**Product**
A programmable robot on wheels that a child of eight or more builds from a kit, wires up and then drives. We sell it online. Broken pieces, wrong wiring and builds that get stuck are what bring kits back.

**What it does**
- Follows a route keyed in on the robot itself, with no phone.
- Reacts to a wall or a hand ahead, and to a clap.
- Draws its route with a felt pen (barrel 8 to 10 mm) or gathers paper clips: payload 15 g.
- Has arms and antennae that are posed by hand and stay put.

**Targets**
- 100,000 sets a year.
- Built, within 210 mm long, 180 mm wide and 220 mm high in any pose, loose wiring included.
- No more than 500 g with cells.
- 0.15 to 0.3 m/s on a level floor with fresh cells.
- Drives on and off a 2 mm play mat with its attachments fitted.
- 6 V nominal from household cells; 4 hours of play at 2.5 W.

**Handling**
- Will be picked up by the head or one claw: 15 N with the jerk.
- Falls from a 0.75 m table; the packed kit falls 1 m in the post.
- A held wheel or a push along the floor must do no damage.

**Building**
- One small cross-head screwdriver, no glue, no soldering by the child.
- The electronics stay in view, and the child makes the main connections.
- A wrong connection or a reversed cell does no harm.

**Safety**
- EN 71-1 and EN 62115.
- Cells are reached only with a tool, and the fastener cannot get lost.
- Nothing dangerous to swallow may come off small enough for the small-parts cylinder (31.7 mm across, 57.1 mm deep).

**Maker**
A toy factory with a moulding hall, toolroom and assembly lines. Regular suppliers cover die casting, turned parts, extrusions, springs, rubber, pressed metal, circuit boards, motors, fasteners, print and cartons.

## Design

**Slow enough to steer, strong enough for a mat**

I design at the full 500 g, which is 4.9 N. Two driven wheels and a tail support let the robot turn on the spot by the difference in wheel speed. A steered axle would need as many motors and could not turn on the spot. For the tail, a swivelling castor would flip at each reversal and kick the drawn line sideways. I use a hard acetal roller, 22 mm across and 59 mm behind the axle, which skids in turns.

The wheels are 68 mm across. Lifting one over a 2 mm edge has a lever of √(34² − 32²) = 11.5 mm. With all the weight on the two wheels that is 4.9 × 0.0115 = 0.056 N m, or 0.028 N m each.

A size 130 motor runs free at about 9,100 rpm on 6 V. Three gear stages of 9:29, 10:31 and 10:36 give 36:1 and 0.9 m/s, three times the limit. A fourth, 10:34, brings it to 122:1. The free speed is then 0.27 m/s, and I expect 0.21 m/s under load, one wheel turn a second. At 1 mN m and an estimated 60% efficiency each wheel gets 1 × 122 × 0.6 = 73 mN m, more than twice what the mat asks.

A worm would save stages, but it would lock when a child pushes the robot. Motors lying fore and aft would need a crown gear, whose mesh depends on the motor's end position. I lay both motors across the body, tail to tail, so that every stage is a plain spur pair and can be driven backwards.

The driver limits each motor to 0.4 A, about 1.9 mN m, so a held wheel gives 0.14 N m. At the last gear's 11.9 mm pitch radius that is 11.8 N. On a face of 3.7 mm at module 0.7, with a form factor of 0.18, the tooth root sees 11.8 / (3.7 × 0.7 × 0.18) = 25 MPa, against acetal's yield of about 65. At module 0.5 it would be about 50 MPa, so only the first three stages are that fine.

The compound gears run on 2 mm steel needle rollers. The output gear is one moulding with its shaft and turns in plain bores. Half the robot's weight, 2.5 N at the tyre, puts about 4 N on the 7.6 mm outer journal.

**Where four cells go**

Four hours at 2.5 W is 10 Wh. Four alkaline AA cells give 6 V, but only about 8 Wh at this drain; AAA cells hold less than half. Pairs laid end to end would be over 101 mm long and take the nose, where the sensors must look out. Side by side, four cells fit a drawer 60.8 mm wide and 65.4 mm long, between wheels whose backs are 99.6 mm apart.

The drawer slides in from the rear above the motors, which rule out a hatch in the belly. The cells' centre lies 35 mm behind the axle. Their 92 g give 0.092 × 9.81 × 0.035 = 0.032 N m to keep the roller down, against 0.009 N m from a 15 g load 60 mm ahead and 0.017 from both arms held forward; motors and head help the cells.

The drawer comes out by hand, but its lid needs the screwdriver. The screw has a short thread beyond a thin neck, so it stays in the drawer, and its nut is heat-staked into the lid. Ribs keep a reversed cell off the plus tongue. A resettable fuse sits between the second and third cells, so it guards the outside lead too.

**Joints that stay where a child leaves them**

A 25 g arm with its centre 50 mm out, holding 15 g at 95 mm, needs 12 + 14 = 26 mN m at the shoulder. A ratchet would allow only steps, and clamped plastic loses its grip as it creeps. I squeeze a greased O-ring by 21% in the shoulder and 17% in the elbow, for an estimated 60 and 35 mN m. Lugs end the travel at 70° and 90°. The antennae are light, so I let the spring of their own hub fingers hold them, though that grip will relax somewhat.

**Wiring that forgives**

The control board sits bare on the sloping back, where its keys can be reached and its circuits seen. Four leads plug into its face. Battery, eye and motor leads have different connector series, so only the two motor leads can change places. The robot then drives the wrong way, unharmed. Staggered forks with 1.2 mm slots pinch each 1.6 mm motor wire.

**Pen and clips**

A magnet gathers the clips. Its holder must not fit the small-parts cylinder, whose longest inside line is √(31.7² + 57.1²) = 65.3 mm, so I make it a sweeper bar 67 mm wide with the magnet welded in. The bar rides 2.9 mm above the floor. It clears an oncoming 2 mm mat by 0.9 mm. The pen holder rocks through 8°, so the pen rests on the paper by weight alone.

**Shapes for a hundred thousand sets**

At this volume all the plastic is injection moulded. The shells, arms and gear cases are ABS. The clear orange pieces are polycarbonate, since the drawer has 1.1 mm walls and the antenna fingers must spring. The tyres are TPE, stretched 2% over the rim. The cell contacts are stamped from 0.25 mm stainless spring steel.

The body splits on the centre plane and each half draws sideways, with 1.5 mm walls and mostly 0.9 mm ribs behind the glossy faces. Roller, latch, main board, sensor baffle and collar are trapped between the halves, so four screws close the body. Windows under the barbs of the snap pegs let a plain two-part mould form them. The output gear does need two slides, for the hexagon under its barbs.

**Building and opening it**

Pressing, soldering, staking and welding are done before packing. Gearboxes go into the body halves. The head closes round visor and eye board and is screwed to the collar. Everything central is laid in the left half, and the right half's screw tubes find their bosses before the seam shuts. Wheels, arms and antennae snap on; the drawer, plugs and attachments follow. All 31 structural screws are alike. To reopen the body, the right wheel comes off first, by pinching the sunken split tip of its shaft with slim pliers, since it covers the front one of the four screws. That is a second tool, so before release a screw must hold each wheel in place of the barbs.

**Against the brief**

- Volume: met by the processes chosen; at a minute a shot, one cavity makes 100,000 in 1,700 hours.
- Size: met. Length is about 188 mm from the rear lead loop to an outstretched claw, width 159 mm, height about 194 mm with the antennae upright.
- Mass: 405 g estimated; to be weighed.
- Speed: met by calculation, 0.21 m/s at 6 V, with a free speed of 0.27. Fresh alkaline cells at 6.4 V raise that to 0.28. The lithium cells called for below, at up to 7.2 V, raise it to 0.32, but the speed under load only to about 0.27, within the 0.3 allowed.
- Mat: met by clearance and torque with the bar and the empty pen holder fitted. With a pen in place it is missed: the edge pushes the tip back, which does not lift it, so the pen must come out first. Before release the holder must change so that an edge lifts the pen both forward and in reverse, with the sensors' view left clear. Clips hanging from the bar are to be tested.
- Payload and pen barrels: 15 g leaves the roller loaded; the jaws' grip on 8 to 10 mm is to be tested.
- Supply: 6 V is met. Four hours is missed on paper: 8 Wh at 2.5 W last 3.2. Before release it needs lithium AA cells and a suppressor above their 7.2 V; then the run time is to be tested, and the roller's load too, as those cells are about 30 g lighter in all.
- Route keys: the open board has a place for them, but the keys and their program are still to be designed and tested. Sensing distance and clap response: to be tested.
- Posing: by estimate the shoulder has 60 mN m for its 26, and the elbow 35 for less than that. The antennae's grip once relaxed must still be worked out; all to be tested.
- Held wheel: gear teeth met by calculation at the limited current. Catching a turning wheel, pushing along the floor, lifting at 15 N, table fall and parcel drop: to be tested.
- Visible electronics and harmless misconnection: met. Screwdriver: met for a build that goes right, missed for reopening the body, which still takes pliers. The model doesn't yet have either change due before release: it still shows the barbs holding the wheels and the present pen holder. The antennae need an estimated 20 to 30 N to snap on, which is to be tried with eight-year-olds.
- Cells behind a tool, captive screw, magnet holder's size: met. The rest of EN 71-1 and EN 62115: to be tested.

Three weak spots stay open. There are no wheel encoders, so timed routes drift as the cells fade; the controller must measure the supply and correct its timing. With the shoulder down, the elbow can still lay the forearm on the tyre; its lug must end the travel sooner. The lead loops hang outside, where they can be snagged; the frame needs clips to hold them close. A fourth I accept: a small gate scar shows on one lug of each wheel, because I keep it out from under the tyre.

design.py (build123d, millimetres) builds the pieces and their assembly, and ends with product, the parts list, where each made piece names the folder of its shop programs. Its other words: bodies: what moves as one, the first standing still; joins: how the copies of a body hold; joints: a tree, each at 0 in the pose drawn; after: joints that move first; holds_by: the pair that keeps a setting, or hand, or load; stops: copies that meet at the end of a range; couples: gears, screws, belts and cables; rolls: how it runs on the floor; cables: drawn only; order: each copy with the way it comes from, and how far; show: about six seconds of the product at work; comes_out: pulls right out; along: threaded on before the wire is fixed; limbs: a latch, tab or flap that bends as part of its piece; yearly: how many are made in a year; spec: the ratings, loads, sizes and flows of such a product; lead: screwed in along its way; drives: what moves each axis; tools: tool points with their payload; tolerances: datums, sizes and fits that matter, by piece. Part 1 of 3:

FILE: design.py
"""Programmable toy robot on two driven wheels and a tail roller. x to its right, y forward, z up."""

import functools
import math

from build123d import *


CUT, CLIP = Mode.SUBTRACT, Mode.INTERSECT
SIDE = Plane.YZ  # outlines in (y, z), heights along x
FRONT = Plane.XZ  # outlines in (x, z), heights toward the rear

# Mouldings and fits
WALL, RIB, DRAFT, LEAST_DRAFT, SHUT_OFF = 1.5, 1.3, 1.0, 0.6, 3
THIN_RIB = 0.9  # behind a glossy wall
CORNER, CREASE, ROOT = 0.7, 0.6, 0.45  # the radii in the corners between walls, in the body's creases, and at the roots of ribs and bosses
PLAY, RUNNING, BARB = 0.15, 0.3, 0.45
TIGHT, GRIP, PIN_GRIP = 0.04, 0.08, 0.02  # the interference of the plugs and the nut, of the pinions, and of the gear pins
CORD, GLAND_L, ARM_RING_D = 1.5, 2.1, 10  # the O-rings, bought silicone-greased, that brake shoulders and elbows
SHOULDER_GLAND, ELBOW_GLAND = 1.18, 1.25  # a squeeze of 21 and 17%: about 60 and 35 mN m
SCREW_D, SCREW_LENGTH, PILOT_D, CLEAR_D, BOSS_D = 2.6, 8, 2.1, 2.9, 5.2
LAMINATE, BOARD_CORNER, WIRE_D = 1.6, 1, 1.6

# Axes, as (y, z), and the pose
AXLE, ROLLER, SHOULDER, EAR = (0, 34), (-59, 11), (-15.5, 105), (-5, 152)
UPPER_ARM, UPPER_ARM_ANGLE, FOREARM_ANGLE = 29, -53, 20
SHOULDER_RANGE = (0, 70)  # a lug stops the arm short of the tyre and of the antenna
ELBOW_RANGE, ANTENNA_RANGE = (-70, 20), (-65, 25)

# Torso: rows of height at the tail, rise toward the front, and control points (x, y) from the rear seam to the front seam
TAIL_Y = -68
TORSO = [
    (5.2, 0, [(-2, -61), (9.5, -60.7), (18.5, -60.3), (23.5, -59), (25.5, -54.5), (27.5, -48), (29.5, -40), (32.5, -28), (33.5, 8.5), (27.5, 18), (11, 20), (-2, 20.3)]),
    (6.6, 0, [(-2, -66), (10, -65.7), (22, -65), (28, -63), (30, -58), (32, -51), (34, -43), (38, -30), (39, 14), (32, 25), (12, 27), (-2, 27.3)]),
    (17, 0, [(-2, -71), (10, -70.7), (22, -68.5), (30, -65.5), (32.5, -59), (35, -52), (39, -44), (43, -32), (43, 19), (36, 32), (14, 35), (-2, 35.3)]),
    (26, 0.05, [(-2, -70.5), (10, -70.2), (23, -68.5), (31, -66), (32.5, -61), (33, -57), (38, -50), (43, -33), (43, 21), (36, 34), (14, 37), (-2, 37.3)]),
    (33, 0.1, [(-2, -67), (10, -66.7), (25, -66), (32, -65), (32.5, -58), (32.8, -51), (38, -46), (43, -33), (43, 21), (36, 34), (14, 37), (-2, 37.3)]),
    (44, 0.15, [(-2, -68.5), (10, -68.2), (25, -67.5), (32, -66.5), (32.5, -58), (33, -37), (37, -33), (40, -24), (40, 18), (33, 32), (14, 35), (-2, 35.3)]),
    (55, 0.2, [(-2, -70.5), (10, -70.2), (24, -69), (31.5, -67), (32.5, -58), (33, -34), (33.5, -26), (34, -17), (34, 12), (29, 24), (12, 27), (-2, 27.3)]),
    (56.5, 0.2, [(-2, -59), (10, -58.7), (22, -58), (28, -57), (30.5, -52), (32, -34), (32.5, -26), (33, -17), (33, 11), (28, 23), (12, 26), (-2, 26.3)]),
    (67, 0.2, [(-2, -51), (10, -50.7), (22, -50), (28.5, -49), (30.5, -44), (31.5, -32), (32, -24), (32, -16), (32, 5), (27, 16), (12, 18), (-2, 18.3)]),
    (85, 0.1, [(-2, -42), (10, -41.7), (22, -41), (28.5, -40), (30.5, -36), (31.5, -28), (31.5, -22), (31.5, -14), (31, 0), (27, 6), (12, 7), (-2, 7.3)]),
    (105, 0, [(-2, -32), (10, -31.7), (22, -31), (27, -30), (29, -28), (30, -24), (30, -20), (30, -14), (30, -6), (26, -2), (12, -1), (-2, -0.7)]),
]
BARREL_R, BARREL_X = 19, 40
HOUSING_R, HOUSING_X, HOUSING_FLOOR = 31.5, 49, 7
FIN_FACE = Plane((38, 0, 0), x_dir=(0.115, 1, 0), z_dir=(1, -0.115, 0))
FIN, FIN_ROOM = [(-44, 79.5, 2), (-54, 59, 2), (-1, 75, 5)], [(-28, 78, 2), (-30, 69, 2), (-1, 75, 3.6)]  # circles (y, z, radius)
SCOOP, SCOOP_DEPTH = [(-36.5, 72.5, 6), (-1, 75, 2.8)], 1.7
WELLS = [(-48.5, 65), (-20, 85), (23, 54)]
FRONT_TUBE_ROOT, BODY_BOSS_ROOT = 0.5, 0.4  # the radii at which the front screw tube and the left half's bosses meet the flanks
WELL_D, WELL_FLOOR, WELL_DRAFT = 6, 1.7, 0.7
WELL_JOINTS, ROLLER_JOINT, BOSS_L, GUIDE_L = (-18, -18, -21.5), 6.4, 12, 5
SHOULDER_PEG_D, SHOULDER_SEAT_X = 7, 56
SHOULDER_BORE, SHOULDER_BUSH_L = ARM_RING_D + 2 * SHOULDER_GLAND, 8.5
SHOULDER_LUG_AT, SHOULDER_LUG_ARC, SHOULDER_LUG_X = 120, 8, 48
LEAD_FORKS, FORK_SLOT, FORK_X = [(-21, 74), (-15, 75.5), (-9, 74)], 1.2, (24, 30)  # the slot's mouth and floor

# Control board in its frame
BOARD_AT, BOARD_LEAN = (-54, 82.6), 25
FRAME_W, FRAME_H, WINDOW_W, WINDOW_H, FRAME_DEPTH, NOTCH, NOTCH_DEPTH = 58.6, 54.4, 49, 46, 5.2, (-6.5, 10), 8
BOARD_W, BOARD_H, BOARD_SUNK = 53, 50, 1.8
KEYPAD_AT, KEY_PITCH, SWITCH_AT = (0, -8.8), (11.4, 9), (0, 18.6)
SOCKETS = {"eyes": (19.5, 18.7), "left motor": (-19.5, 18.7), "battery": (-19.5, -18.7), "right motor": (19.5, -18.7)}
JST_XH, JST_XA, JST_PH, PLUG_SEAT = (2.5, 5.75, 7, 9.8), (2.5, 6.4, 7.6, 9.8), (2, 4.5, 6, 8), 2  # pitch, depth, height, and height with the plug
SERIES = {"eyes": JST_PH, "left motor": JST_XH, "battery": JST_XA, "right motor": JST_XH}  # a lead fits only a socket of its own kind
RIBBON_SOCKET_AT, RIBBON_WAYS, RIBBON_SERIES = (0, 9), 6, (2, 4.6, 6.6, 8.6)  # JST PH, surface-mounted

# Battery drawer for IEC LR6 (AA) cells, and its latch
DRAWER_AT, DRAWER_RISE = (-65.6, 35.3), 10
DRAWER_W, DRAWER_L, DRAWER_H, DRAWER_WALL = 60.8, 65.4, 15.9, 1.1
LOWER_RAIL, SIDE_RAIL, UPPER_RAIL, UPPER_RUN = (3.5, 35), (1, 37), (2, DRAWER_L + 1), (10, 55)  # along the drawer; the last is the upper rail's run on the plain flank
DRAWER_STOP_T, DRAWER_STOP_RISE = 2, 4  # the rib that stops the drawer runs on above the upper rail, into the flank
CELL_D, CELL_L, CELL_PIP, CELL_PITCH = 14.3, 50.3, 1.2, 14.55  # cells of 49.2 to 50.5 by 14.5 fit, and bend each tongue by 0.65 to 2
CELL_Z = DRAWER_WALL + CELL_D / 2
GUIDE_AT, OUTLET_X, LID_SCREW, LID_EAR_Z, HOOK_W = (14, -2.7), 1.5 * CELL_PITCH, (0, DRAWER_L + 5.8), 5, 17
LID_JOINT, LID_SCREW_D, LID_SCREW_L, LID_THREAD, LID_SCREW_NECK = 10.9, 2.5, 10, 4, 1.8
NUT_AF, NUT_H, NUT_SEAT = 5, 2, 12.4  # ISO 4032 M2.5
STAKE_D, STAKE_BORE, STAKE_LIP = 6.2, 3.4, 1  # the hot punch, its pilot, and the lip that it lays over the nut
STRIP, FOLD_R, FOLD_ANGLE, FREE_ANGLE, TONGUE_W, TONGUE_L = 0.25, 1, 156, 150, 5.6, 8.5  # a tongue's fold under a cell, and as made
CONTACT_H, CONTACT_PLATE_H, CONTACT_Y, CONTACT_HOLE = 13.2, 12, 2.2, (1.6, 2)  # the hole's diameter and height
TONGUE_TIP = CONTACT_Y + (STRIP + FOLD_R) * (1 - math.cos(math.radians(FREE_ANGLE))) + TONGUE_L * math.sin(math.radians(FREE_ANGLE))
PLUS_STOP, MINUS_STOP, STOP_GAP = TONGUE_TIP + 0.35, TONGUE_TIP - 2.15, 6.6  # the faces of the ribs that stop a cell, and the gap that passes its pip
FUSE, FUSE_Z = (7.4, 0.9, 5.1), 10
BRIDGE_CONTACT, END_CONTACT = ((-CELL_PITCH / 2, CELL_PITCH / 2), 2 * CELL_PITCH - 1.4), ((0,), CELL_PITCH - 1.4)  # tongues and width
LATCH_W, LATCH_PLATE, LATCH_LOOP, LATCH_TRAVEL = 24, (-9.6, -0.4), (-8.6, -5), 3.7  # the loop lands on the body's sill
LATCH_ROOT, LATCH_ARM, ANCHOR, ANCHOR_W, ANCHOR_T, TOOTH_W, TOOTH_H = 27, 2.4, (-16, -2.4), 30, 2.4, 10, 2.2
LATCH_SEAT_X, LATCH_SEAT_REACH = 11.4, (4.3, 7)  # the mouth of the anchor's seat, and how far its ribs stand before and behind the anchor

# Collar; heights from the shoulder axis
COLLAR_W, COLLAR_HEM, COLLAR_TOP, NECK_FOOT = 33, 1.6, 19, 13
NECK_W, NECK_L, NECK_R, NECK_STEP, NECK_GATE_X = 29, 24, 7.5, 2.3, 7
COLLAR_EAR_X, COLLAR_EAR_T, COLLAR_RIB_Y = 21, 2.2, 7

# Head; heights from its seam
HEAD_PLAN = [(0.28, -1), (0.8, -0.66), (1, -0.1), (1, 0.44), (0.72, 0.88), (0.3, 1)]  # control points of the right side, in parts of the half sizes
HEAD = [(-24.6, 6, -13, -3), (-24.4, 22, -27, 8), (-18, 36, -46, 16), (-6, 41.5, -52.7, 19.2), (0, 41.8, -53, 19.5), (6, 41.5, -52.7, 19.2),
        (16, 36.5, -49, 14), (23.8, 19, -27, 5), (24, 5, -14, -5)]  # height, half width, rear, front
NECK_BASE = SHOULDER[1] + NECK_FOOT - EAR[1]
NAPE, NAPE_STEP = [(-60, -1.7), (-21, -1.7, 8), (-18, -17, 12), (-6, -31), (-60, -31)], 2.6
CREST = [(4, -31, 12), (12, -12, 15), (12, 0, 13), (-12, 0, 13), (-12, -12, 15), (-4, -31, 12)]  # circles (x, y, radius)
CREST_H, OVAL_Y, OVAL = 1.5, -14, (11, 22)
HEAD_SCREWS, HEAD_PINS, PIN_FIT_D = [(22, -24), (-22, -24)], [(33, EAR[0]), (-33, EAR[0])], 3
LEAD_Z, LEAD_CLAMP_Y, LEAD_PINCH = -1.3, -44, 1.3
VISOR = [(-29, 0, 12), (-26.5, -10, 6), (0, -8, 30), (26.5, -10, 6), (29, 0, 12), (26.5, 10, 6), (-26.5, 10, 6)]
EYE_X, EYE_BOARD_Y, EYE_BOARD_W, EYE_BOARD_H, LED_PITCH, EYE_PAD_PITCH = 14, 2, 46, 13, 2.54, 4.2
ANTENNA_X, ANTENNA_TOP, EAR_NECK_D, EAR_CAP_D = 42.2, 10.2, 9.3, 10
EAR_GRIP, EAR_STOP, HUB_FLOOR, FINGER_ROOT = 0.24, 3, 1.9, 3.2  # the fingers are spread by EAR_GRIP, which holds the pose
ANTENNA = [(-10, -1), (2.8, 7), (-20, 33.5, 2.4), (-26.5, 33.8, 2.4), (-28.6, 28, 4), (-18, 14, 20)]

# Arms; along the forearm sizes are (forward, up) from the elbow
GUARD = [(23, 35.2), (22.4, 45, 14), (17, 52.6, 10), (11, 55.2)]  # radius, x
GUARD_ARC, GUARD_STEP, ARM_BOSS_X = (-12, 206), 0.8, 62.3
FOREARM_X, ELBOW_R, RING_W, KNUCKLE_H = 57, 8, 10, 10.2
ELBOW_D, SPIGOT_L, STUD_D, LUG_H, LUG_ARC = ARM_RING_D + 2 * ELBOW_GLAND, 7.2, 9.2, 5, 11
FOREARM = [(9, -11, 6, 8), (20, -17, 9.3, 11.5), (35, -22.5, 9.3, 13), (47, -21.5, 6.5, 12)]  # forward, bottom, top, half width
WRIST_AT, SMALL_AXLE = (47, -6.5), (32.2, -28.4)
FOREARM_SCREW, FOREARM_PIN = (29, -6), (39.5, -6)
STRUT = [(17.5, -10, 3), (20, -26, 6), (*SMALL_AXLE, 8.6), (38, -14, 3)]  # circles
STRUT_H, SMALL_PEG_D, SMALL_WHEEL_Z, SMALL_WHEEL_R, SMALL_WHEEL_W, SMALL_HUB_W = 6, 6, 10.6, 13, 11.8, 5
SMALL_STUB_D, SMALL_STUB_L = 9.6, 3.5
FINGERS = [(1.5, 3), (1.5, 9.6), (10, 11.2, 8), (17, 10, 4), (21.5, 6.5, 1.4), (18.5, 3.6, 1.4), (16.5, 7.2, 0.8), (14.5, 6, 0.8), (12.5, 8.6, 0.8), (10, 7, 0.8), (8, 8.4, 0.8), (4.5, 7, 2), (4, 3)]
FINGERS_H, THUMB_H, CLAW_STEM = 18, 9, (10, 3.6)

# Wheels; heights run outward from the drum's back
WHEEL_X, WHEEL_R, RIM_R, TYRE, WHEEL_JOINT, HUB_SEAT, HUB_TOP = 49.8, 34, 32.2, (1.2, 14.8), 8, 20, 24.8
TYRE_BORE_R, TYRE_EDGE, DISC_TURN = RIM_R - 0.7, 1.6, 45  # the disc's tyre lugs lie on its own axes, and between the drum's
WHEEL_SCREW_R, WHEEL_SCREW_SEAT, SPOKES, HEX_AF, ROLLER_W = 20.3, 9.4, (90, 210, 330), 6, 10
DISC_FACE = [(RIM_R, TYRE[1]), (31.2, 16.2, 3), (26.5, 18.6, 8), (22, 19.2, 0.6), (21.2, 17.6), (20.3, 17.6), (20, 18.2), (13.2, 19.8), (13.2, 20.6), (12, 20.6), (11.7, 23, 2), (10.2, HUB_TOP, 1), (8, HUB_TOP, 0.5), (7.8, HUB_SEAT)]
DISC_ROOM = [(5, WHEEL_JOINT - 1), (RIM_R - RIB, WHEEL_JOINT - 1), (RIM_R - RIB - 0.2, 14.7, 1), (26.2, 17.2), (23.2, 17.5), (22, 16.3), (19.5, 16.4), (11.2, 18.6), (10.6, 21.5), (9.6, 21.5), (9.5, HUB_SEAT - 1.8), (5.2, HUB_SEAT - 1.8)]

# Gearboxes: heights run outward from the lid's inner face, and the motor lies on -x
GEARBOX_X, GEARBOX_TURN, GEARBOX_H, GEARBOX_WALL = 32.3, 25, 13.3, 1.4
MODULES, PINION_TEETH, WHEEL_TEETH, SHIFT, BACKLASH = (0.5, 0.5, 0.5, 0.7), (9, 10, 10, 10), (29, 31, 36, 34), 0.3, 0.12  # 122:1
MESHES = [(0.8, 2.3), (2.9, 4.7), (5.3, 7.7), (8.3, 12)]  # the heights of the four wheels
REACHES = (20, 17.6, 14.9)  # of the motor and the first two pins, from the output shaft
GEAR_DISH, GEAR_RIM, GEAR_ROOM = 0.5, 1.4, 0.55  # the recess that hides a wheel's gate, the rim under its teeth, and the air round them
PIN_D, PIN_L, PIN_TOPS, PIN_ROOM = 2, 13.8, (13.6, 13.8, 14.1), 0.3  # ISO 3096 needle rollers, at most 0.27 short: each end bears on 0.7 or more
PIN_PLAYS = (0.16, 0.16, 0.06)  # in the lid: the third pin places it, and the other two stand in long seats of the case
JOURNAL_D, STUB_D, NOSE_D = 7.6, 3, 10.4
CASE_SCREWS, CASE_EARS, CASE_EAR_R = [(-11, -11.3), (15.4, -3.6)], [(19, 18), (19, -18), (-33, 0)], 3.4
MOTOR_D, MOTOR_FLATS, MOTOR_L, MOTOR_SHAFT_L, CRADLE_L = 20, 15, 25, 9.5, 11  # size 130 can

# Sensor baffle and the two holders: heights run forward from the sensor board's face
BAFFLE_AT, BAFFLE_W, BAFFLE_H, BAFFLE_L, BAFFLE_EAR = (28.5, 29), 46, 19, 10.5, (1.5, 3.1)
BAFFLE_EAR_X, BAFFLE_EAR_Y, BAFFLE_EAR_H = 26.5, 2, 10  # the ears stand high, so that it goes in one way up only
EMITTER_X, RECEIVER_X, SENSOR_BOARD_W, SENSOR_BOARD_H = 10, 18, 46, 26
SENSOR_SCREWS, MAGNET_SCREWS = [(-14, 6.5), (14, 6.5)], [(-14, -6.5), (14, -6.5)]
RIBBON_PADS_AT, RIBBON_PAD_PITCH = (0, 10), 3.6
PEN_JAW, PEN_JAW_H, PEN_REACH, PEN_PLATE_W, PEN_TAIL, PEN_ROCK = 4.1, 15.5, 19, 13.2, 7.5, 8  # 8 degrees lift the pen's tip by 3
TRUNNION_Y, TRUNNION_D, TRUNNION_SEAT, TRUNNION_X, HOOK_X = -6.5, 3, 3.2, 9.9, (7, 11.4)
MAGNET_D, MAGNET_H, MAGNET_DROP, MAGNET_SUNK, WELD_BEAD = 10, 3, 23, 0.7, 0.35
SWEEPER_W, SWEEPER_T = 67, 2  # the longest line in the small-parts cylinder of EN 71-1 is 65.3


def polar(r, angle, centre=(0, 0)):
    return centre[0] + r * math.cos(math.radians(angle)), centre[1] + r * math.sin(math.radians(angle))


def side_plane(at, turn=0, x=0):
    """A plane across the robot, with its origin at (y, z) and its first axis turned up from forward."""
    return Plane((x, *at), x_dir=(0, *polar(1, turn)), z_dir=(1, 0, 0))


ELBOW = polar(UPPER_ARM, UPPER_ARM_ANGLE, SHOULDER)
BACK = side_plane(BOARD_AT, -BOARD_LEAN)  # (depth behind the frame's face, up the board)
BOARD = Plane((0, *BOARD_AT), x_dir=(1, 0, 0), z_dir=-BACK.x_dir)
CHUTE = side_plane(DRAWER_AT, DRAWER_RISE)  # (along the drawer, up)
DRAWER = Plane((0, *DRAWER_AT), x_dir=(1, 0, 0), z_dir=CHUTE.y_dir)
BAFFLE = Plane((0, *BAFFLE_AT), x_dir=(-1, 0, 0), z_dir=(0, 1, 0))


def rect(x0, x1, y0, y1, r=0):
    return [(x0, y0, r), (x1, y0, r), (x1, y1, r), (x0, y1, r)]


def centred(w, h, r=0, at=(0, 0)):
    return rect(at[0] - w / 2, at[0] + w / 2, at[1] - h / 2, at[1] + h / 2, r)


def sector(inner, outer, angle, arc):
    """A lug whose two faces are radial, arc degrees to each side of angle."""
    return [polar(r, angle + side * arc) for r, side in ((inner, -1), (outer, -1), (outer, 1), (inner, 1))]


def belt(circles):
    """The rounded corners of a band drawn tight round circles (x, y, radius) that run anticlockwise."""
    normals = []
    for (x0, y0, r0), (x1, y1, r1) in zip(circles, circles[1:] + circles[:1]):
        normals.append(math.atan2(y1 - y0, x1 - x0) - math.acos((r0 - r1) / math.hypot(x1 - x0, y1 - y0)))
    corners = []
    for (x, y, r), a, b in zip(circles, normals[-1:] + normals, normals):
        turn = (b - a) % math.tau
        count = 1 + (turn > 2.4)
        for k in range(count):
            corners.append((*polar(r / math.cos(turn / count / 2), math.degrees(a + turn * (k + 0.5) / count), (x, y)), r * (1 if count == 1 else 0.95)))
    return corners


def outline(corners, grow=0):
    """The face within corners (x, y) or (x, y, radius), grown all round."""
    points = [Vector(c[:2]) for c in corners]
    if sum(a.cross(b).Z for a, b in zip(points, points[1:] + points[:1])) < 0:
        return outline(corners[::-1], grow)
    moved = []
    for before, here, after, corner in zip(points[-1:] + points, points, points[1:] + points[:1], corners):
        a, b = (here - before).normalized(), (after - here).normalized()
        radius = corner[2] if len(corner) > 2 else 0
        moved.append((here + Vector(a.Y + b.Y, -a.X - b.X) * (grow / (1 + a.dot(b))), radius and max(radius + grow * math.copysign(1, a.cross(b).Z), 0.4)))
    with BuildSketch() as sketch:
        Polygon(*[point for point, _ in moved], align=None)
        for point, radius in moved:
            if radius:
                fillet(sketch.vertices().sort_by_distance(point)[0], radius)
    return sketch.face()


def drafted(corners, a, b, draft=DRAFT, grow=0, edge=0):
    """An outline at height a, extruded to b and narrowing on the way; the far edge may be rounded."""
    solid = Solid.extrude(outline(corners, grow), (0, 0, b - a))
    if draft:
        solid = solid.draft([f for f in solid.faces() if abs(f.normal_at().Z) < 0.5], Plane.XY, math.copysign(1, b - a) * draft)
    if edge:
        solid = solid.fillet(edge, solid.faces().sort_by(Axis.Z)[-1 if b > a else 0].edges())
    return Pos(0, 0, a) * solid


def prism(corners, a, b, plane=Plane.XY, mode=Mode.ADD, **how):
    add(plane.location * drafted(corners, a, b, **how), mode=mode)


def revolved(corners, arc=(0, 360), grow=0):
    """A section (radius, height) turned about z."""
    return Rot(0, 0, arc[0]) * Solid.revolve(Plane.XZ.location * outline(corners, grow), arc[1] - arc[0], Axis.Z)


def turned(corners, plane=Plane.XY, mode=Mode.ADD, **how):
    add(plane.location * revolved(corners, **how), mode=mode)


def peg(d, a, b, at=(0, 0), plane=Plane.XY, mode=Mode.ADD, draft=DRAFT, lead=0):
    """A round boss or hole, d across at height a and narrowing toward b, where it may have a lead-in."""
    tip, back = d / 2 - abs(b - a) * math.tan(math.radians(draft)), math.copysign(lead, b - a)
    end = [(tip, b - back), (tip - lead, b)] if lead else [(tip, b)]
    add(plane.location * Pos(*at) * revolved([(0, a), (d / 2, a), *end, (0, b)]), mode=mode)


def socket_hole(d, a, b, at=(0, 0), plane=Plane.XY, lead=0.3, draft=0):
    """A hole from height a to b, where it is d across, with a lead-in at its mouth."""
    back, mouth = math.copysign(lead, b - a), d / 2 + abs(b - a) * math.tan(math.radians(draft))
    add(plane.location * Pos(*at) * revolved([(0, a - back), (mouth + 2 * lead, a - back), (mouth, a + back), (d / 2, b), (0, b)]), mode=CUT)


def pilot_hole(a, b, at=(0, 0), plane=Plane.XY):
    """For a thread-forming screw: PILOT_D across half way down."""
    socket_hole(PILOT_D - abs(b - a) * math.tan(math.radians(LEAST_DRAFT)), a, b, at, plane, draft=LEAST_DRAFT)


def cross_recess():
    for turn in (0, 90):
        prism(centred(2.8, 0.6), 2.2, 1, Plane.XY.rotated((0, 0, turn)), CUT, draft=0)


def locating_pin(at, mode=Mode.ADD):
    """A taper pin below the seam."""
    peg(PIN_FIT_D - PLAY, 0, -5, at, mode=mode, draft=LEAST_DRAFT, lead=0.4)


def cross(width, a, b, at, draft):
    """Two crossed ribs in place of a solid post."""
    for size in ((width, 1), (1, width)):
        prism(centred(*size, at=at), a, b, draft=draft)


def pin_socket(depth, at):
    peg(PIN_FIT_D, 0, depth, at, mode=CUT, draft=LEAST_DRAFT)
    peg(PIN_FIT_D + 0.6, 0, math.copysign(0.6, depth), at, mode=CUT, draft=45)


def barb_strip(d, seat, a, b, mode):
    """The width of a split peg's barbs, which grows toward its root where the mould's halves shut on each other."""
    prism(centred(d + 1.6, d * 0.55), a, b, mode=mode, draft=SHUT_OFF, grow=(seat - a) * math.tan(math.radians(SHUT_OFF)))


def barb_windows(d, seat, a, b, plane, mode, relief=0.3):
    """The two openings under a split peg's barbs, through which the mould forms them."""
    with BuildPart() as windows:
        barb_strip(d, seat, a, b, Mode.ADD)
        peg(d - 2 * relief, a, b, mode=CUT, draft=0)
    add(plane.location * windows.part, mode=mode)


def split_peg(d, root, seat, plane):
    """A slotted peg on a wall's face at height root, with two barbs at height seat. It is drafted toward the root under the barbs, and toward the tip beside them."""
    r, barb, relief = d / 2, BARB + RUNNING / 2, (seat - root + 1) * math.tan(math.radians(LEAST_DRAFT))
    with BuildPart() as part:
        turned([(0, root - 0.5), (r - relief, root - 0.5), (r - relief, root + 0.3), (r, seat), (r + barb, seat), (r + barb, seat + 0.5), (r - 0.7, seat + 2.8, 1), (0, seat + 3)])
        barb_strip(d, seat, root - 1, seat + 4, CLIP)
        turned([(0, root - 0.5), (r - relief, root - 0.5), (r - relief, root + 0.3), (r - 2 * relief, seat + 0.6), (r - 1.2, seat + 2.2), (0, seat + 2.2)])
        prism(centred(2.2, 2 * d), seat + 4, root + 0.5, mode=CUT, draft=LEAST_DRAFT)
    add(plane.location * part.part)
    barb_windows(d, seat, root - WALL - 1, root + 0.3, plane, CUT, relief)


def sculpted(net, wall=0, ends=(1, 1), ring=False):
    """A smooth solid lofted through rows of control points that run anticlockwise; with wall, the room in it.
    ends: by how many walls the first and the last row move in. A row that is no ring is closed by a line."""
    net = [[Vector(p) for p in row] for row in net]
    rows, count = len(net), len(net[0])

    def way(points, k, wraps=False):
        steps = [points[(i + 1) % len(points)] - points[i] for i in (k - 1, k) if wraps or 0 <= i < len(points) - 1]
        return sum((s.normalized() for s in steps), Vector())

    def inward(i, j):
        if 0 < i < rows - 1:
            return way([row[j] for row in net], i).cross(way(net[i], j, ring)).normalized()
        up = (net[i][count // 3] - net[i][0]).cross(net[i][2 * count // 3] - net[i][0]).normalized()
        return up.cross(way(net[i], j, ring)).normalized() + up * (-ends[1] if i else ends[0])

    net = [[p + inward(i, j) * wall for j, p in enumerate(row)] for i, row in enumerate(net)]
    sections = [net[0]]
    for i in range(1, rows - 1):
        first, last = 1 if i == 1 else 0.5, 1 if i == rows - 2 else 0.5
        for t in (0.25, 0.5, 0.75, 1):
            sections.append([b + (a - b) * (first * (1 - t) ** 2) + (c - b) * (last * t * t) for a, b, c in zip(*net[i - 1:i + 2])])
    if ring:
        return Solid.make_loft([Wire(Edge.make_bspline(s, range(count + 1), 2, periodic=True)) for s in sections])
    knots = [0, 0, *range(count - 1), count - 2, count - 2]
    return Solid.make_loft([Wire([Edge.make_bspline(s, knots, 2), Edge.make_line(s[-1], s[0])]) for s in sections])


def corners_of(part, where=lambda point: True, among=None, hollow=True):
    """The sharp inside (or outside) corners of a part, or of some of its edges, whose middles lie where asked."""
    sides, corners = {}, []
    for face in part.faces():
        for edge in face.edges():
            sides.setdefault(edge, []).append((face, edge))
    for edge in part.edges() if among is None else among:
        if len(sides[edge]) == 2 and where(middle := edge @ 0.5):
            (first, run), (second, _) = sides[edge]
            if second.normal_at(middle).cross(first.normal_at(middle)).dot(run % 0.5) * (1 if hollow else -1) > 0.3:
                corners.append(edge)
    return corners


def level(*heights):
    return lambda point: any(abs(point.Z - z) < 0.01 for z in heights)


def rooted(shell, fittings, where, radius=ROOT):
    """Adds ribs or bosses to the shell that is being built, and rounds their roots."""
    add(fittings)
    fillet(corners_of(shell.part, where, shell.edges(Select.LAST)), radius)


def mirrored(part, about=Plane.XY):
    with BuildPart() as other:
        add(part)
        mirror(about=about, mode=Mode.REPLACE)
    return other.part


# ---------------------------------------------------------------- Body


@functools.cache
def body_form(wall=0):
    """The right half of the body as a solid; with wall, the room in it."""
    lean = math.tan(math.radians(DRAFT))
    net = [[(x, y, z + rise * (y - TAIL_Y) + lean * x * (1 if z < AXLE[1] else -1)) for x, y in row] for z, rise, row in TORSO]
    with BuildPart() as housing:
        turned([(0, 24 - wall), (HOUSING_R + 0.3 - wall, 24 - wall), (HOUSING_R - 0.3 - wall, HOUSING_X - wall, (2.2 - wall) * (wall < WALL)), (0, HOUSING_X - wall)], side_plane(AXLE))
        prism(rect(-40, 40, HOUSING_FLOOR + wall, 80), 20, HOUSING_X + 1, SIDE, CLIP, draft=LEAST_DRAFT)
        if wall == WALL:
            fillet(corners_of(housing.part, lambda p: p.X > 30, hollow=False), CORNER)
    with BuildPart() as frame:
        prism(rect(FRAME_DEPTH * wall / WALL, 22 - wall, -FRAME_H / 2 + wall, FRAME_H / 2 - wall), -3, FRAME_W / 2 - wall, draft=LEAST_DRAFT)
        fillet(frame.faces().sort_by(Axis.Z)[-1].edges().sort_by(Axis.Y)[::3], 3.6 - wall)
        if not wall:
            fillet(frame.faces().sort_by(Axis.X)[0].edges().sort_by(Axis.Z)[1:], 1.2)
    with BuildPart() as form:
        add(sculpted(net, wall))
        turned([(0, -4), (BARREL_R - wall, -4), (BARREL_R - 0.6 - wall, BARREL_X - wall, 4 - wall), (0, BARREL_X - wall)], side_plane(SHOULDER))
        add(housing.part)
        add(BACK.location * frame.part)
        if wall:
            prism(belt(FIN_ROOM), -11, -SCOOP_DEPTH - 0.8 * wall, FIN_FACE, draft=10, grow=2.6 - wall / 2, edge=CORNER * (wall == WALL))
        else:
            prism(belt(FIN), -10, 0, FIN_FACE, draft=22, grow=4.2, edge=1.6)
            prism(belt(SCOOP), 0.3, -SCOOP_DEPTH, FIN_FACE, CUT, draft=30)
        split(bisect_by=SIDE.offset(-0.5 * wall))
    return form.part


def seam_openings(mode):
    """Board window and slot, and the openings for drawer, latch, roller, collar and baffle."""
    loose = dict(draft=LEAST_DRAFT, grow=0.42)
    prism(rect(-5, FRAME_DEPTH + 1, -WINDOW_H / 2, WINDOW_H / 2), -1, WINDOW_W / 2, BACK, mode, **loose)
    prism(rect(BOARD_SUNK, BOARD_SUNK + LAMINATE, -BOARD_H / 2, BOARD_H / 2), -1, BOARD_W / 2 + PLAY, BACK, mode, **loose)
    prism(rect(-8, 14, 0, DRAWER_H + DRAWER_WALL, 0.4), -1, DRAWER_W / 2 + 0.2, CHUTE, mode, draft=LEAST_DRAFT, grow=0.55)
    prism(rect(-11, 3, LATCH_LOOP[0] - LATCH_TRAVEL, 2), -1, LATCH_W / 2 + 0.3, CHUTE, mode)
    peg(2 * ROLLER[1] + 2, -1, ROLLER_W / 2 + 1, ROLLER, SIDE, mode)
    prism([(-2, COLLAR_HEM - 0.5), (COLLAR_W / 2 + PLAY, COLLAR_HEM - PLAY, 6), (COLLAR_W / 2 + PLAY, 24), (-2, 24.5)], -BARREL_R - 2, BARREL_R + 2, Plane((0, *SHOULDER), FRONT.x_dir, FRONT.z_dir), mode, draft=0)
    prism(rect(BAFFLE_EAR[1], 14, -BAFFLE_H / 2, BAFFLE_H / 2), -1, BAFFLE_W / 2 + PLAY, side_plane(BAFFLE_AT), mode, **loose)


def side_openings(mode):
    """The notch for a motor lead, and the hole for the gearbox's nose."""
    prism(rect(-5, NOTCH_DEPTH, *NOTCH, 1), FRAME_W / 2 + 6, WINDOW_W / 2 - 1, BACK, mode)
    peg(NOSE_D + 0.3, HOUSING_X + 1, HOUSING_X - WALL - 1, AXLE, SIDE, mode)


def screw_joints():
    """Each body screw's place, and the x at which its boss and its well meet."""
    return [*zip(WELLS, WELL_JOINTS), (ROLLER, ROLLER_JOINT)]


def screw_wells(mode):
    for at, joint in screw_joints():
        peg(WELL_D, joint + WELL_FLOOR, HOUSING_X + 1, at, SIDE, mode, draft=-WELL_DRAFT)
        peg(CLEAR_D, joint + WELL_FLOOR + 1, joint - 0.5, at, SIDE, mode, draft=0)


def flared_mouth(width, height, mouth, plane=Plane.XY, at=(0, 0)):
    """The lead-in of a notch that opens at height mouth."""
    prism(centred(width + 1.4, height + 1.4, at=at), mouth - 0.1, mouth + 1.2, plane, CUT, draft=30)


def ear_ribs(plane, length, thick, mouth, reach=(1.8, 1.8)):
    """Crossed ribs from the side wall, for a flat ear that lies along the plane's first axis; they reach past its two faces."""
    prism(centred(length + 3.6, THIN_RIB), mouth, HOUSING_X, plane, draft=-LEAST_DRAFT)
    for side in (-1, 1):
        prism(centred(THIN_RIB, thick + sum(reach), at=(side * (length / 2 - 1.2), (reach[1] - reach[0]) / 2)), mouth, HOUSING_X, plane, draft=-LEAST_DRAFT)


def ear_notch(plane, length, thick, mouth, end, play=PLAY):
    prism(centred(length + 2 * PLAY, thick + 2 * play), mouth - 1, end + PLAY, plane, CUT, draft=0)
    flared_mouth(length + 2 * PLAY, thick + 2 * play, mouth, plane)


def latch_anchor(plane=Plane.XY, mode=Mode.ADD, play=0):
    """The tapered plate by which the two halves hold the drawer's latch; its own ends have a lead-in."""
    half, lead = ANCHOR_W / 2 + 7 * play, 0.5 * (play == 0)
    end = [(half - 1, LATCH_ROOT), (half, LATCH_ROOT + lead), (half, LATCH_ROOT + ANCHOR_T - lead), (half - 1, LATCH_ROOT + ANCHOR_T)] if lead else [(half, LATCH_ROOT), (half, LATCH_ROOT + ANCHOR_T)]
    prism(end + [(-x, y) for x, y in end[::-1]], ANCHOR[1] + 3 * play, ANCHOR[0] - 3 * play, plane, mode, draft=LEAST_DRAFT, grow=play)


def fork_slots():
    """Three staggered forks, in each of which both cores of the motor's lead are pinched by a quarter"""
    mouth, floor = FORK_X
    for at in LEAD_FORKS:
        prism(centred(3, FORK_SLOT, at=at), floor, mouth - 1, SIDE, CUT, draft=-LEAST_DRAFT)
        flared_mouth(3, FORK_SLOT, mouth, SIDE, at)


@functools.cache
def body_half():
    """All that the two halves share, drawn as the right one."""
    top, root, shoulder = DRAWER_H + DRAWER_WALL + RUNNING, dict(draft=-LEAST_DRAFT), side_plane(SHOULDER)
    rail_x, below, above = DRAWER_W / 2 - 5, (-RUNNING - THIN_RIB, -RUNNING), (top, top + THIN_RIB)
    anchor = tuple(CHUTE.from_local_coords((LATCH_ROOT + ANCHOR_T / 2, sum(ANCHOR) / 2)))[1:]
    latch_seat = side_plane(anchor, DRAWER_RISE + 90), ANCHOR[1] - ANCHOR[0], ANCHOR_T, LATCH_SEAT_X
    baffle_seat = side_plane((BAFFLE_AT[0] + sum(BAFFLE_EAR) / 2, BAFFLE_AT[1] + BAFFLE_EAR_Y), 90), BAFFLE_EAR_H, BAFFLE_EAR[1] - BAFFLE_EAR[0], BAFFLE_W / 2 + 0.4
    under_rail = lambda p: abs(p.X - LATCH_ROOT - ANCHOR_T / 2) < 1 and ANCHOR[1] < p.Y < 0  # the short web between the latch's seat and the lower rail
    with BuildPart() as ribs:
        for y in (-COLLAR_RIB_Y, COLLAR_RIB_Y):  # for the collar's ear, and crossed behind the shoulder
            prism(rect(y - 0.55, y + 0.55, -BARREL_R, BARREL_R), COLLAR_W / 2 + PLAY, BARREL_X, shoulder, **root)
        prism(rect(-12, 12, -BARREL_R - 2, NECK_FOOT - COLLAR_EAR_T - 3.5), COLLAR_W / 2, BARREL_X - 5, shoulder, CUT)
        for z in (-COLLAR_RIB_Y, COLLAR_RIB_Y):
            prism(rect(-BARREL_R, BARREL_R, z - 0.6, z + 0.6), BARREL_X - 5, BARREL_X, shoulder, **root)
        # The drawer's rails below and above, and a side rail that runs on from the mouth without a step
        for corners in (rect(*LOWER_RAIL, *below), rect(*UPPER_RUN, *above)):
            prism(corners, rail_x, HOUSING_X, CHUTE, **root)
        prism(rect(*SIDE_RAIL, (DRAWER_H - THIN_RIB) / 2, (DRAWER_H + THIN_RIB) / 2), DRAWER_W / 2 + 0.25, HOUSING_X, CHUTE, **root)
        ear_ribs(*latch_seat, LATCH_SEAT_REACH)
        for at in CASE_EARS:
            peg(BOSS_D, GEARBOX_X, HOUSING_X, at, side_plane(AXLE, GEARBOX_TURN), **root)
            pilot_hole(GEARBOX_X, GEARBOX_X + (14 if math.hypot(*at) < HOUSING_R else 10), at, side_plane(AXLE, GEARBOX_TURN))
        for at in LEAD_FORKS:
            prism(centred(THIN_RIB, 6, at=at), FORK_X[0], HOUSING_X, SIDE, **root)
        add(body_form(WALL / 2), mode=CLIP)
    with BuildPart() as ends:  # of the upper rail, the drawer's stop and the baffle's seat, which run into the shell's own corners
        ear_ribs(*baffle_seat)
        fillet(corners_of(ends.part), ROOT)
        ear_notch(*baffle_seat, BAFFLE_EAR_X)
        prism(centred(THIN_RIB, 3.6, at=(1.2 - BAFFLE_EAR_H / 2, 2.8)), GEARBOX_X + 0.5, HOUSING_X, baffle_seat[0], **root)  # a web from the seat to the gearbox's boss
        for corners in (rect(UPPER_RAIL[0], UPPER_RUN[0], *above), rect(UPPER_RUN[1], UPPER_RAIL[1], *above), rect(DRAWER_L + 0.3, DRAWER_L + 0.3 + DRAWER_STOP_T, top - 2.4, top + DRAWER_STOP_RISE)):
            prism(corners, rail_x, HOUSING_X, CHUTE, **root)
        add(body_form(WALL / 2), mode=CLIP)
    with BuildPart() as half:
        add(body_form())
        fillet(corners_of(half.part), CREASE)
        prism(rect(-2.5, 2, BARREL_R - 1.5, BARREL_R + 0.7, 0.9), COLLAR_W / 2 + PLAY, GUARD[0][1], side_plane(SHOULDER))
        add(body_form(WALL), mode=CUT)
        seam_openings(CUT)
        fillet(corners_of(half.part, lambda p: abs(BACK.to_local_coords(p).X - FRAME_DEPTH) < 0.5 and body_form(WALL / 2).is_inside(p)), CORNER)
        rooted(half, ribs.part, lambda p: p.X > COLLAR_W / 2 + 0.5 and not under_rail(CHUTE.to_local_coords(p)))
        add(ends.part)
        fork_slots()
        ear_notch(*latch_seat, ANCHOR_W / 2, play=-PLAY)
        latch_anchor(DRAWER, CUT, 0.03)
        prism(rect(-9, 9, NECK_FOOT - COLLAR_EAR_T - 0.1, NECK_FOOT + 0.1), 0, COLLAR_EAR_X + PLAY, shoulder, CUT, draft=0)
        flared_mouth(18, COLLAR_EAR_T + 0.2, COLLAR_W / 2 + PLAY, shoulder, (0, NECK_FOOT - COLLAR_EAR_T / 2))
        side_openings(CUT)
        # The bush in which the arm's sleeve and its O-ring turn, and its stop lug
        peg(SHOULDER_BORE + 5, BARREL_X, BARREL_X + SHOULDER_BUSH_L, plane=shoulder)
        prism(sector(8, 12, SHOULDER_LUG_AT, SHOULDER_LUG_ARC), BARREL_X, SHOULDER_LUG_X, shoulder, draft=LEAST_DRAFT, grow=0.04)
        fillet(corners_of(half.part, lambda p: abs(p.X - BARREL_X) < 0.01 and p.Z > SHOULDER[1] - BARREL_R), CORNER)
        socket_hole(SHOULDER_BORE, BARREL_X + SHOULDER_BUSH_L, BARREL_X, plane=shoulder, lead=0.4, draft=LEAST_DRAFT)
        split_peg(SHOULDER_PEG_D, BARREL_X, SHOULDER_SEAT_X, shoulder)
    return half.part


def make_right_body_half():
    """The mouths of its screw tubes find the left half's bosses before any ear enters its notch."""
    guides = [(at, joint, 1 if at == ROLLER else GUIDE_L) for at, joint in screw_joints()]
    with BuildPart() as tubes:
        for at, joint, guide in guides:
            peg(WELL_D + 2.3, joint - guide, HOUSING_X, at, SIDE, draft=-WELL_DRAFT)
        add(body_form(0.3) + Pos(-20, 0, 60) * Box(40.2, 200, 200, mode=Mode.PRIVATE), mode=CLIP)
    with BuildPart() as half:
        add(body_half())
        front, *others = tubes.solids().sort_by(Axis.Y, reverse=True)
        rooted(half, others, lambda p: p.Z > AXLE[1])
        rooted(half, front, lambda p: p.Z > AXLE[1], FRONT_TUBE_ROOT)
        for at, joint, guide in guides:
            socket_hole(BOSS_D + 0.15, joint - guide, joint, at, SIDE, lead=0.3, draft=1.5)
        screw_wells(CUT)
    return half.part

def make_left_body_half():
    with BuildPart() as bosses:
        for at, joint in screw_joints():
            tip = -joint
            turned([(0, tip), (BOSS_D / 2 - 0.4, tip), (BOSS_D / 2, tip + 0.5), (BOSS_D / 2 + (HOUSING_X - tip) * math.tan(math.radians(LEAST_DRAFT * 0.9)), HOUSING_X), (0, HOUSING_X)], side_plane(at))
            pilot_hole(tip, tip + BOSS_L, at, SIDE)
        for turn in (0, 90):
            prism(centred(BOSS_D + 3.6, THIN_RIB), ROLLER_W / 2 + 0.4, HOUSING_X, side_plane(ROLLER, turn + 45), draft=-LEAST_DRAFT)
        pilot_hole(-ROLLER_JOINT, BOSS_L - ROLLER_JOINT, ROLLER, SIDE)
        add(body_form(WALL / 2) + Pos(-10, 0, 60) * Box(20.2, 200, 200, mode=Mode.PRIVATE), mode=CLIP)
    with BuildPart() as half:
        add(body_half())
        rooted(half, bosses.part, lambda p: p.Z > AXLE[1], BODY_BOSS_ROOT)
        mirror(about=SIDE, mode=Mode.REPLACE)
    return half.part


def neck(grow=0, y=0):
    return centred(NECK_W + 2 * grow, NECK_L + 2 * grow, NECK_R + grow, (0, y))


def make_collar():
    """About the shoulder axis."""
    r, floor = BARREL_R - 0.15, NECK_FOOT - WALL
    with BuildPart() as rim:
        prism(neck(1.4), floor, COLLAR_TOP, draft=9, edge=0.5)
        peg(2 * r - WALL, -COLLAR_W, COLLAR_W, plane=SIDE, mode=CUT, draft=0)
    with BuildPart() as cheek:  # its ear lies in the notches of two ribs, and its keys between them
        side, low, key = COLLAR_W / 2, NECK_FOOT - COLLAR_EAR_T, COLLAR_RIB_Y - 0.55 - PLAY
        prism([(side - WALL, low), (side, low), (side - 0.1, r), (side - WALL - 0.1, r)], -r, r, FRONT, draft=0)
        prism([(side - 1, low), (COLLAR_EAR_X, low), (COLLAR_EAR_X, NECK_FOOT - 0.5), (COLLAR_EAR_X - 0.8, NECK_FOOT), (side - 1, NECK_FOOT)], -9, 9, FRONT, draft=0)
        prism([(side - 1, key - 1.5), (COLLAR_EAR_X - 0.2, key - 1.5), (COLLAR_EAR_X - 0.2, key - 0.4), (COLLAR_EAR_X - 1, key), (side - 1, key)], NECK_FOOT - 0.6, NECK_FOOT + 2.6)
        mirror(about=FRONT)
        peg(2 * r - WALL, -COLLAR_W, COLLAR_W, plane=SIDE, mode=CLIP, draft=0)
    with BuildPart() as rib:  # from the cup to the hem, which bears on the body when the head is pushed
        prism(centred(RIB, 2 * r, at=(COLLAR_W / 4, 0)), r, COLLAR_HEM + 0.5, draft=LEAST_DRAFT)
        prism([(-r + 2, COLLAR_HEM), (r - 2, COLLAR_HEM), (8, floor - 2.5), (-8, floor - 2.5)], 0, COLLAR_W, SIDE, CUT, draft=0)
        peg(2 * r - WALL, -COLLAR_W, COLLAR_W, plane=SIDE, mode=CLIP, draft=0)
    with BuildPart() as collar:
        turned(rect(r - WALL, r, -COLLAR_W, COLLAR_W), SIDE)
        prism([(-COLLAR_W / 2 + 0.15, COLLAR_HEM, 6), (COLLAR_W / 2 - 0.15, COLLAR_HEM, 6), (COLLAR_W / 2 - 0.4, 24), (-COLLAR_W / 2 + 0.4, 24)], -r - 1, r + 1, FRONT, CLIP, draft=0)
        add([rim.part, rib.part, mirrored(rib.part, SIDE)])
        # Cup for the neck, and the cheeks that carry the ears
        prism(neck(WALL - NECK_STEP), COLLAR_TOP - 0.5, floor, draft=LEAST_DRAFT)
        prism(neck(0.1 - NECK_STEP), COLLAR_TOP + 0.1, NECK_FOOT, mode=CUT)
        peg(CLEAR_D, floor - 1, NECK_FOOT + 1, mode=CUT, draft=0)
        peg(5.4, NECK_FOOT + 0.1, NECK_FOOT - 0.55, (NECK_GATE_X, 0), mode=CUT, draft=45)  # clears the neck's gate mark
        add([cheek.part, mirrored(cheek.part, SIDE)])
    return collar.part


# ---------------------------------------------------------------- Head


@functools.cache
def head_form(wall=0):
    """The whole head as a solid; with wall, the room in it."""
    plan = HEAD_PLAN + [(-x, y) for x, y in HEAD_PLAN[::-1]]
    return sculpted([[(x * half, (front + rear + y * (front - rear)) / 2, z) for x, y in plan] for z, half, rear, front in HEAD], wall, ring=True)


@functools.cache
def chin_form(wall=0):
    """The lower head with the step at its nape and the neck; with wall, the room in it."""
    with BuildPart() as form:
        add(head_form(wall))
        prism([(y + wall, z + 2 * wall * (z > -5), *r) for y, z, *r in NAPE], -50, 50, SIDE, CUT, draft=0)
        add(head_form(wall + NAPE_STEP))
        prism(neck(-wall, SHOULDER[0]), -15, NECK_BASE + COLLAR_TOP - NECK_FOOT + 0.1 + wall, edge=0 if wall else 1.2)
        prism(neck(-NECK_STEP - wall, SHOULDER[0]), NECK_BASE + 9, NECK_BASE + wall, draft=LEAST_DRAFT, edge=0.5)
        split(bisect_by=Plane.XY.offset(wall / 4), keep=Keep.BOTTOM)
    return form.part


def visor_opening(mode, grow=0):
    prism(VISOR, 5, -25, FRONT, mode, draft=0, grow=grow)


def lead_slot(mode):
    prism(rect(-6.5, 6.5, -2.6, 2, 0.8), 44, 56, FRONT, mode, draft=0)


def head_wells(mode):
    for at in HEAD_SCREWS:
        peg(WELL_D, -WELL_FLOOR, -26, at, mode=mode, draft=-DRAFT)
        peg(CLEAR_D, -WELL_FLOOR - 1, 0, at, mode=mode, draft=0)


def head_fittings(side):
    """Posts, screw bosses, the clamp for the lead and the ribs that hold the eye board, above (1) or below (-1) the seam."""
    with BuildPart() as fittings:
        for at in HEAD_PINS:
            if side > 0:
                cross(PIN_FIT_D + 1.4, 0, 25, at, -LEAST_DRAFT)
            else:
                peg(PIN_FIT_D + 2.4, 0, -25, at, draft=-LEAST_DRAFT)
                prism(rect(at[0], at[0] * 1.4, at[1] - 0.6, at[1] + 0.6), -0.4, -25, draft=-LEAST_DRAFT)
                pin_socket(-26, at)
        for at in HEAD_SCREWS:
            peg(BOSS_D if side > 0 else WELL_D + 2.8, 0, side * 25, at, draft=-LEAST_DRAFT if side > 0 else -DRAFT)
            if side > 0:
                pilot_hole(0, 17, at)
        prism(centred(10, 1.2, at=(0, LEAD_CLAMP_Y)), LEAD_Z + side * LEAD_PINCH / 2, side * 25, draft=-LEAST_DRAFT)
        for x in (-1, 1):
            prism(centred(1.1 if side > 0 else RIB, 6.4, at=(x * (EYE_BOARD_W / 2 - 2), EYE_BOARD_Y - LAMINATE / 2)), side * 3, side * 25, draft=-LEAST_DRAFT)
        prism(rect(-30, 30, EYE_BOARD_Y - LAMINATE - 0.1, EYE_BOARD_Y + 0.1), 0, side * (EYE_BOARD_H / 2 + 0.1), mode=CUT, draft=0)
        add(head_form(WALL / 2) if side > 0 else chin_form(WALL / 2), mode=CLIP)
    return fittings.part


def make_lower_head():
    seat, cap, land = ANTENNA_X + ANTENNA_TOP + PLAY, EAR_CAP_D / 2, (EAR_NECK_D + EAR_GRIP) / 2
    with BuildPart() as fins:
        prism(rect(ANTENNA_X - 0.3, seat, -1.15, 1.15), 0, cap + 1)
        prism(rect(ANTENNA_X - 0.3, seat, -cap - 1, cap + 1), 0, 1.1, draft=0)
        mirror(about=Plane.XY)
        turned([(0, 0), (cap + 0.1, 0), (cap + 0.1, ANTENNA_X + FINGER_ROOT), (land - 0.2, ANTENNA_X + FINGER_ROOT + 1), (land - 0.2, seat), (0, seat)], SIDE, CLIP)
    with BuildPart() as ear:
        add(fins.part)
        turned([(0, seat - 1.2), (land, seat - 1.2), (land, seat), (cap, seat), (cap, seat + 2.5, 1), (0, seat + 2.8)], SIDE)
        # The root and the antenna's stop
        prism(rect(ANTENNA_X - 2.2, ANTENNA_X + 1, -4, 4), 0, -2, draft=0)
        prism(rect(ANTENNA_X - 2.2, ANTENNA_X + HUB_FLOOR - PLAY, -EAR_STOP / 2, EAR_STOP / 2), 0, -9.8, draft=LEAST_DRAFT)
    with BuildPart() as shell:
        add(chin_form())
        fillet(corners_of(shell.part, lambda p: p.Z > NECK_BASE + COLLAR_TOP - NECK_FOOT + 0.5), WALL / 2)  # the neck's step, which sits on the collar, stays square
        for turn in (0, 180):
            add(Pos(0, EAR[0]) * Rot(0, 0, turn) * ear.part)
        add(chin_form(WALL), mode=CUT)
        fillet(corners_of(shell.part, lambda p: chin_form(WALL - 0.1).is_inside(p)), CORNER)
        visor_opening(CUT)
        lead_slot(CUT)
        rooted(shell, head_fittings(-1), lambda p: p.Z < -EYE_BOARD_H / 2 - 0.2 or abs(p.X) > HEAD_PINS[0][0] and p.Z < -1)
        head_wells(CUT)
        peg(BOSS_D + 0.3, NECK_BASE + 1, NECK_BASE + 9, (0, SHOULDER[0]))
        fillet(corners_of(shell.part, level(NECK_BASE + WALL)), ROOT)
        pilot_hole(NECK_BASE, NECK_BASE + 7.8, (0, SHOULDER[0]))
    return shell.part


def make_upper_head():
    with BuildPart() as crest:
        add(head_form(-CREST_H))
        prism(belt(CREST), 28, 10, mode=CLIP, draft=-20, grow=-3.6)
        with BuildSketch(Plane((0, OVAL_Y, 15))):
            Ellipse(OVAL[0] - 4, OVAL[1] - 4)
        with BuildSketch(Plane((0, OVAL_Y, 27))):
            Ellipse(OVAL[0] + 2, OVAL[1] + 2)
        loft(mode=CUT)
    with BuildPart() as pin:
        cross(2 * PIN_FIT_D, 0, -6, (0, 0), LEAST_DRAFT)
        locating_pin((0, 0), CLIP)
    with BuildPart() as shell:
        add(head_form())
        add(crest.part)
        add(head_form(WALL), mode=CUT)
        split(bisect_by=Plane.XY)
        visor_opening(CUT)
        add(head_fittings(1))
        with Locations(*HEAD_PINS):
            add(pin.part)
    return shell.part


def make_visor():
    """A lens with a flange behind the shells, and a tube round each eye"""
    with BuildPart() as flange:
        add(head_form(WALL + PLAY))
        visor_opening(CLIP, 1.6)
    with BuildPart() as tubes:
        for x in (-EYE_X, EYE_X):
            peg(8.8, -EYE_BOARD_Y - 0.2, -22, (x, 0), FRONT, draft=-DRAFT)
            peg(6.4, -EYE_BOARD_Y, -23, (x, 0), FRONT, CUT)
        add(head_form(WALL / 2), mode=CLIP)
    with BuildPart() as visor:
        add(head_form(0.4))
        visor_opening(CLIP, -PLAY)
        add(flange.part)
        add(head_form(WALL + 1.4), mode=CUT)
        add(tubes.part)
        fillet(corners_of(visor.part, among=visor.edges(Select.NEW)), CORNER)
    return visor.part


def hub_slots(mode):
    """The ring groove and the four slots that free the hub's fingers."""
    turned([(6.35, FINGER_ROOT), (7.4, FINGER_ROOT), (7.5, ANTENNA_TOP + 1), (6.25, ANTENNA_TOP + 1)], mode=mode)
    for turn in (0, 90):
        prism(centred(14.2, 2.8), ANTENNA_TOP + 1, FINGER_ROOT + 0.2, Plane.XY.rotated((0, 0, turn)), mode, draft=SHUT_OFF + 0.5)


def make_right_antenna():
    """The four long fingers of its hub spring over the ear's cap, and rub on the land behind it."""
    bore, cap = EAR_NECK_D / 2, EAR_CAP_D / 2
    with BuildPart() as antenna:
        prism(ANTENNA, 0, 3.8, draft=16, edge=0.6)
        prism(ANTENNA, 4, 3.3, mode=CUT, draft=15, grow=-2.4)
        turned([(0, 0), (11.9, 0), (11.6, 5, 1), (9.4, 5), (9.2, 7.8, 0.6), (6.7, 7.8), (6.6, ANTENNA_TOP), (0, ANTENNA_TOP)])
        with BuildPart() as hollow:
            prism(ANTENNA, -0.1, 1.8, draft=5, grow=-2.4)
            peg(27, -1, 4, mode=CUT, draft=-DRAFT)
        add(hollow.part, mode=CUT)
        turned([(0, -1), (10.3, -1), (10.2, 3.4), (9, 3.4), (8.9, HUB_FLOOR), (cap + 0.55, HUB_FLOOR), (cap + 0.25, HUB_FLOOR + 0.5), (cap + 0.15, ANTENNA_TOP - 3),
                (bore, ANTENNA_TOP - 0.9), (bore, ANTENNA_TOP + 1), (0, ANTENNA_TOP + 1)], mode=CUT)
        hub_slots(CUT)
        for angle, face in zip(ANTENNA_RANGE, (1, -1)):  # stops
            near = face * (EAR_STOP / 2 - 0.03)
            prism([(7.9, near), (10.8, near), (9.9, face * 4.6), (7.3, face * 3.9)], 0.2, 4, Plane.XY.rotated((0, 0, 270 - angle)), draft=-DRAFT)
    return antenna.part


def make_left_antenna():
    return mirrored(make_right_antenna())


# ---------------------------------------------------------------- Arms


def guard_form(wall=0):
    """The shoulder guard's dome as a solid; with wall, what lies that far under its skin."""
    (rim, base), flank, crown, (eye, top) = GUARD
    past = 3 * (wall != 0)
    return revolved([(0, base - past), (rim - wall + past * 0.06, base - past), (flank[0] - wall, flank[1] - wall / 4, flank[2] - wall),
                     (crown[0] - wall * 0.6, crown[1] - wall * 0.9, crown[2] - wall), (eye - 1, top - wall), (0, top - wall)])


def guard_gap(top, mode):
    """The sector below, where the guard is open for the link."""
    gap = [(0, 0), polar(70, GUARD_ARC[1]), polar(90, sum(GUARD_ARC) / 2 + 180), polar(70, GUARD_ARC[0])]
    prism(gap, GUARD[0][1] - 1, top, mode=mode, draft=3, grow=1)
    prism(gap, GUARD[0][1] - 1, GUARD[0][1] + 4.5, mode=mode, draft=35, grow=4.4)


LINK = Plane.XY.rotated((0, 0, UPPER_ARM_ANGLE))
RING = (FOREARM_X - PLAY - RING_W, FOREARM_X - PLAY)
CHEEK = RING_W + 2 * PLAY  # from the forearm's seam to the cover's cheek
WAIST = RING[1] - 2.8  # where link, hub and ring are widest


def elbow_notch(mode):
    """The sector of the ring in which the forearm's stop lug runs."""
    arc = FOREARM_ANGLE + ELBOW_RANGE[0] - LUG_ARC, FOREARM_ANGLE + ELBOW_RANGE[1] + LUG_ARC
    turned([(5, RING[1] - LUG_H), (9.4, RING[1] - LUG_H), (10, FOREARM_X), (5, FOREARM_X)], Plane(polar(UPPER_ARM, UPPER_ARM_ANGLE)), mode, arc=arc)
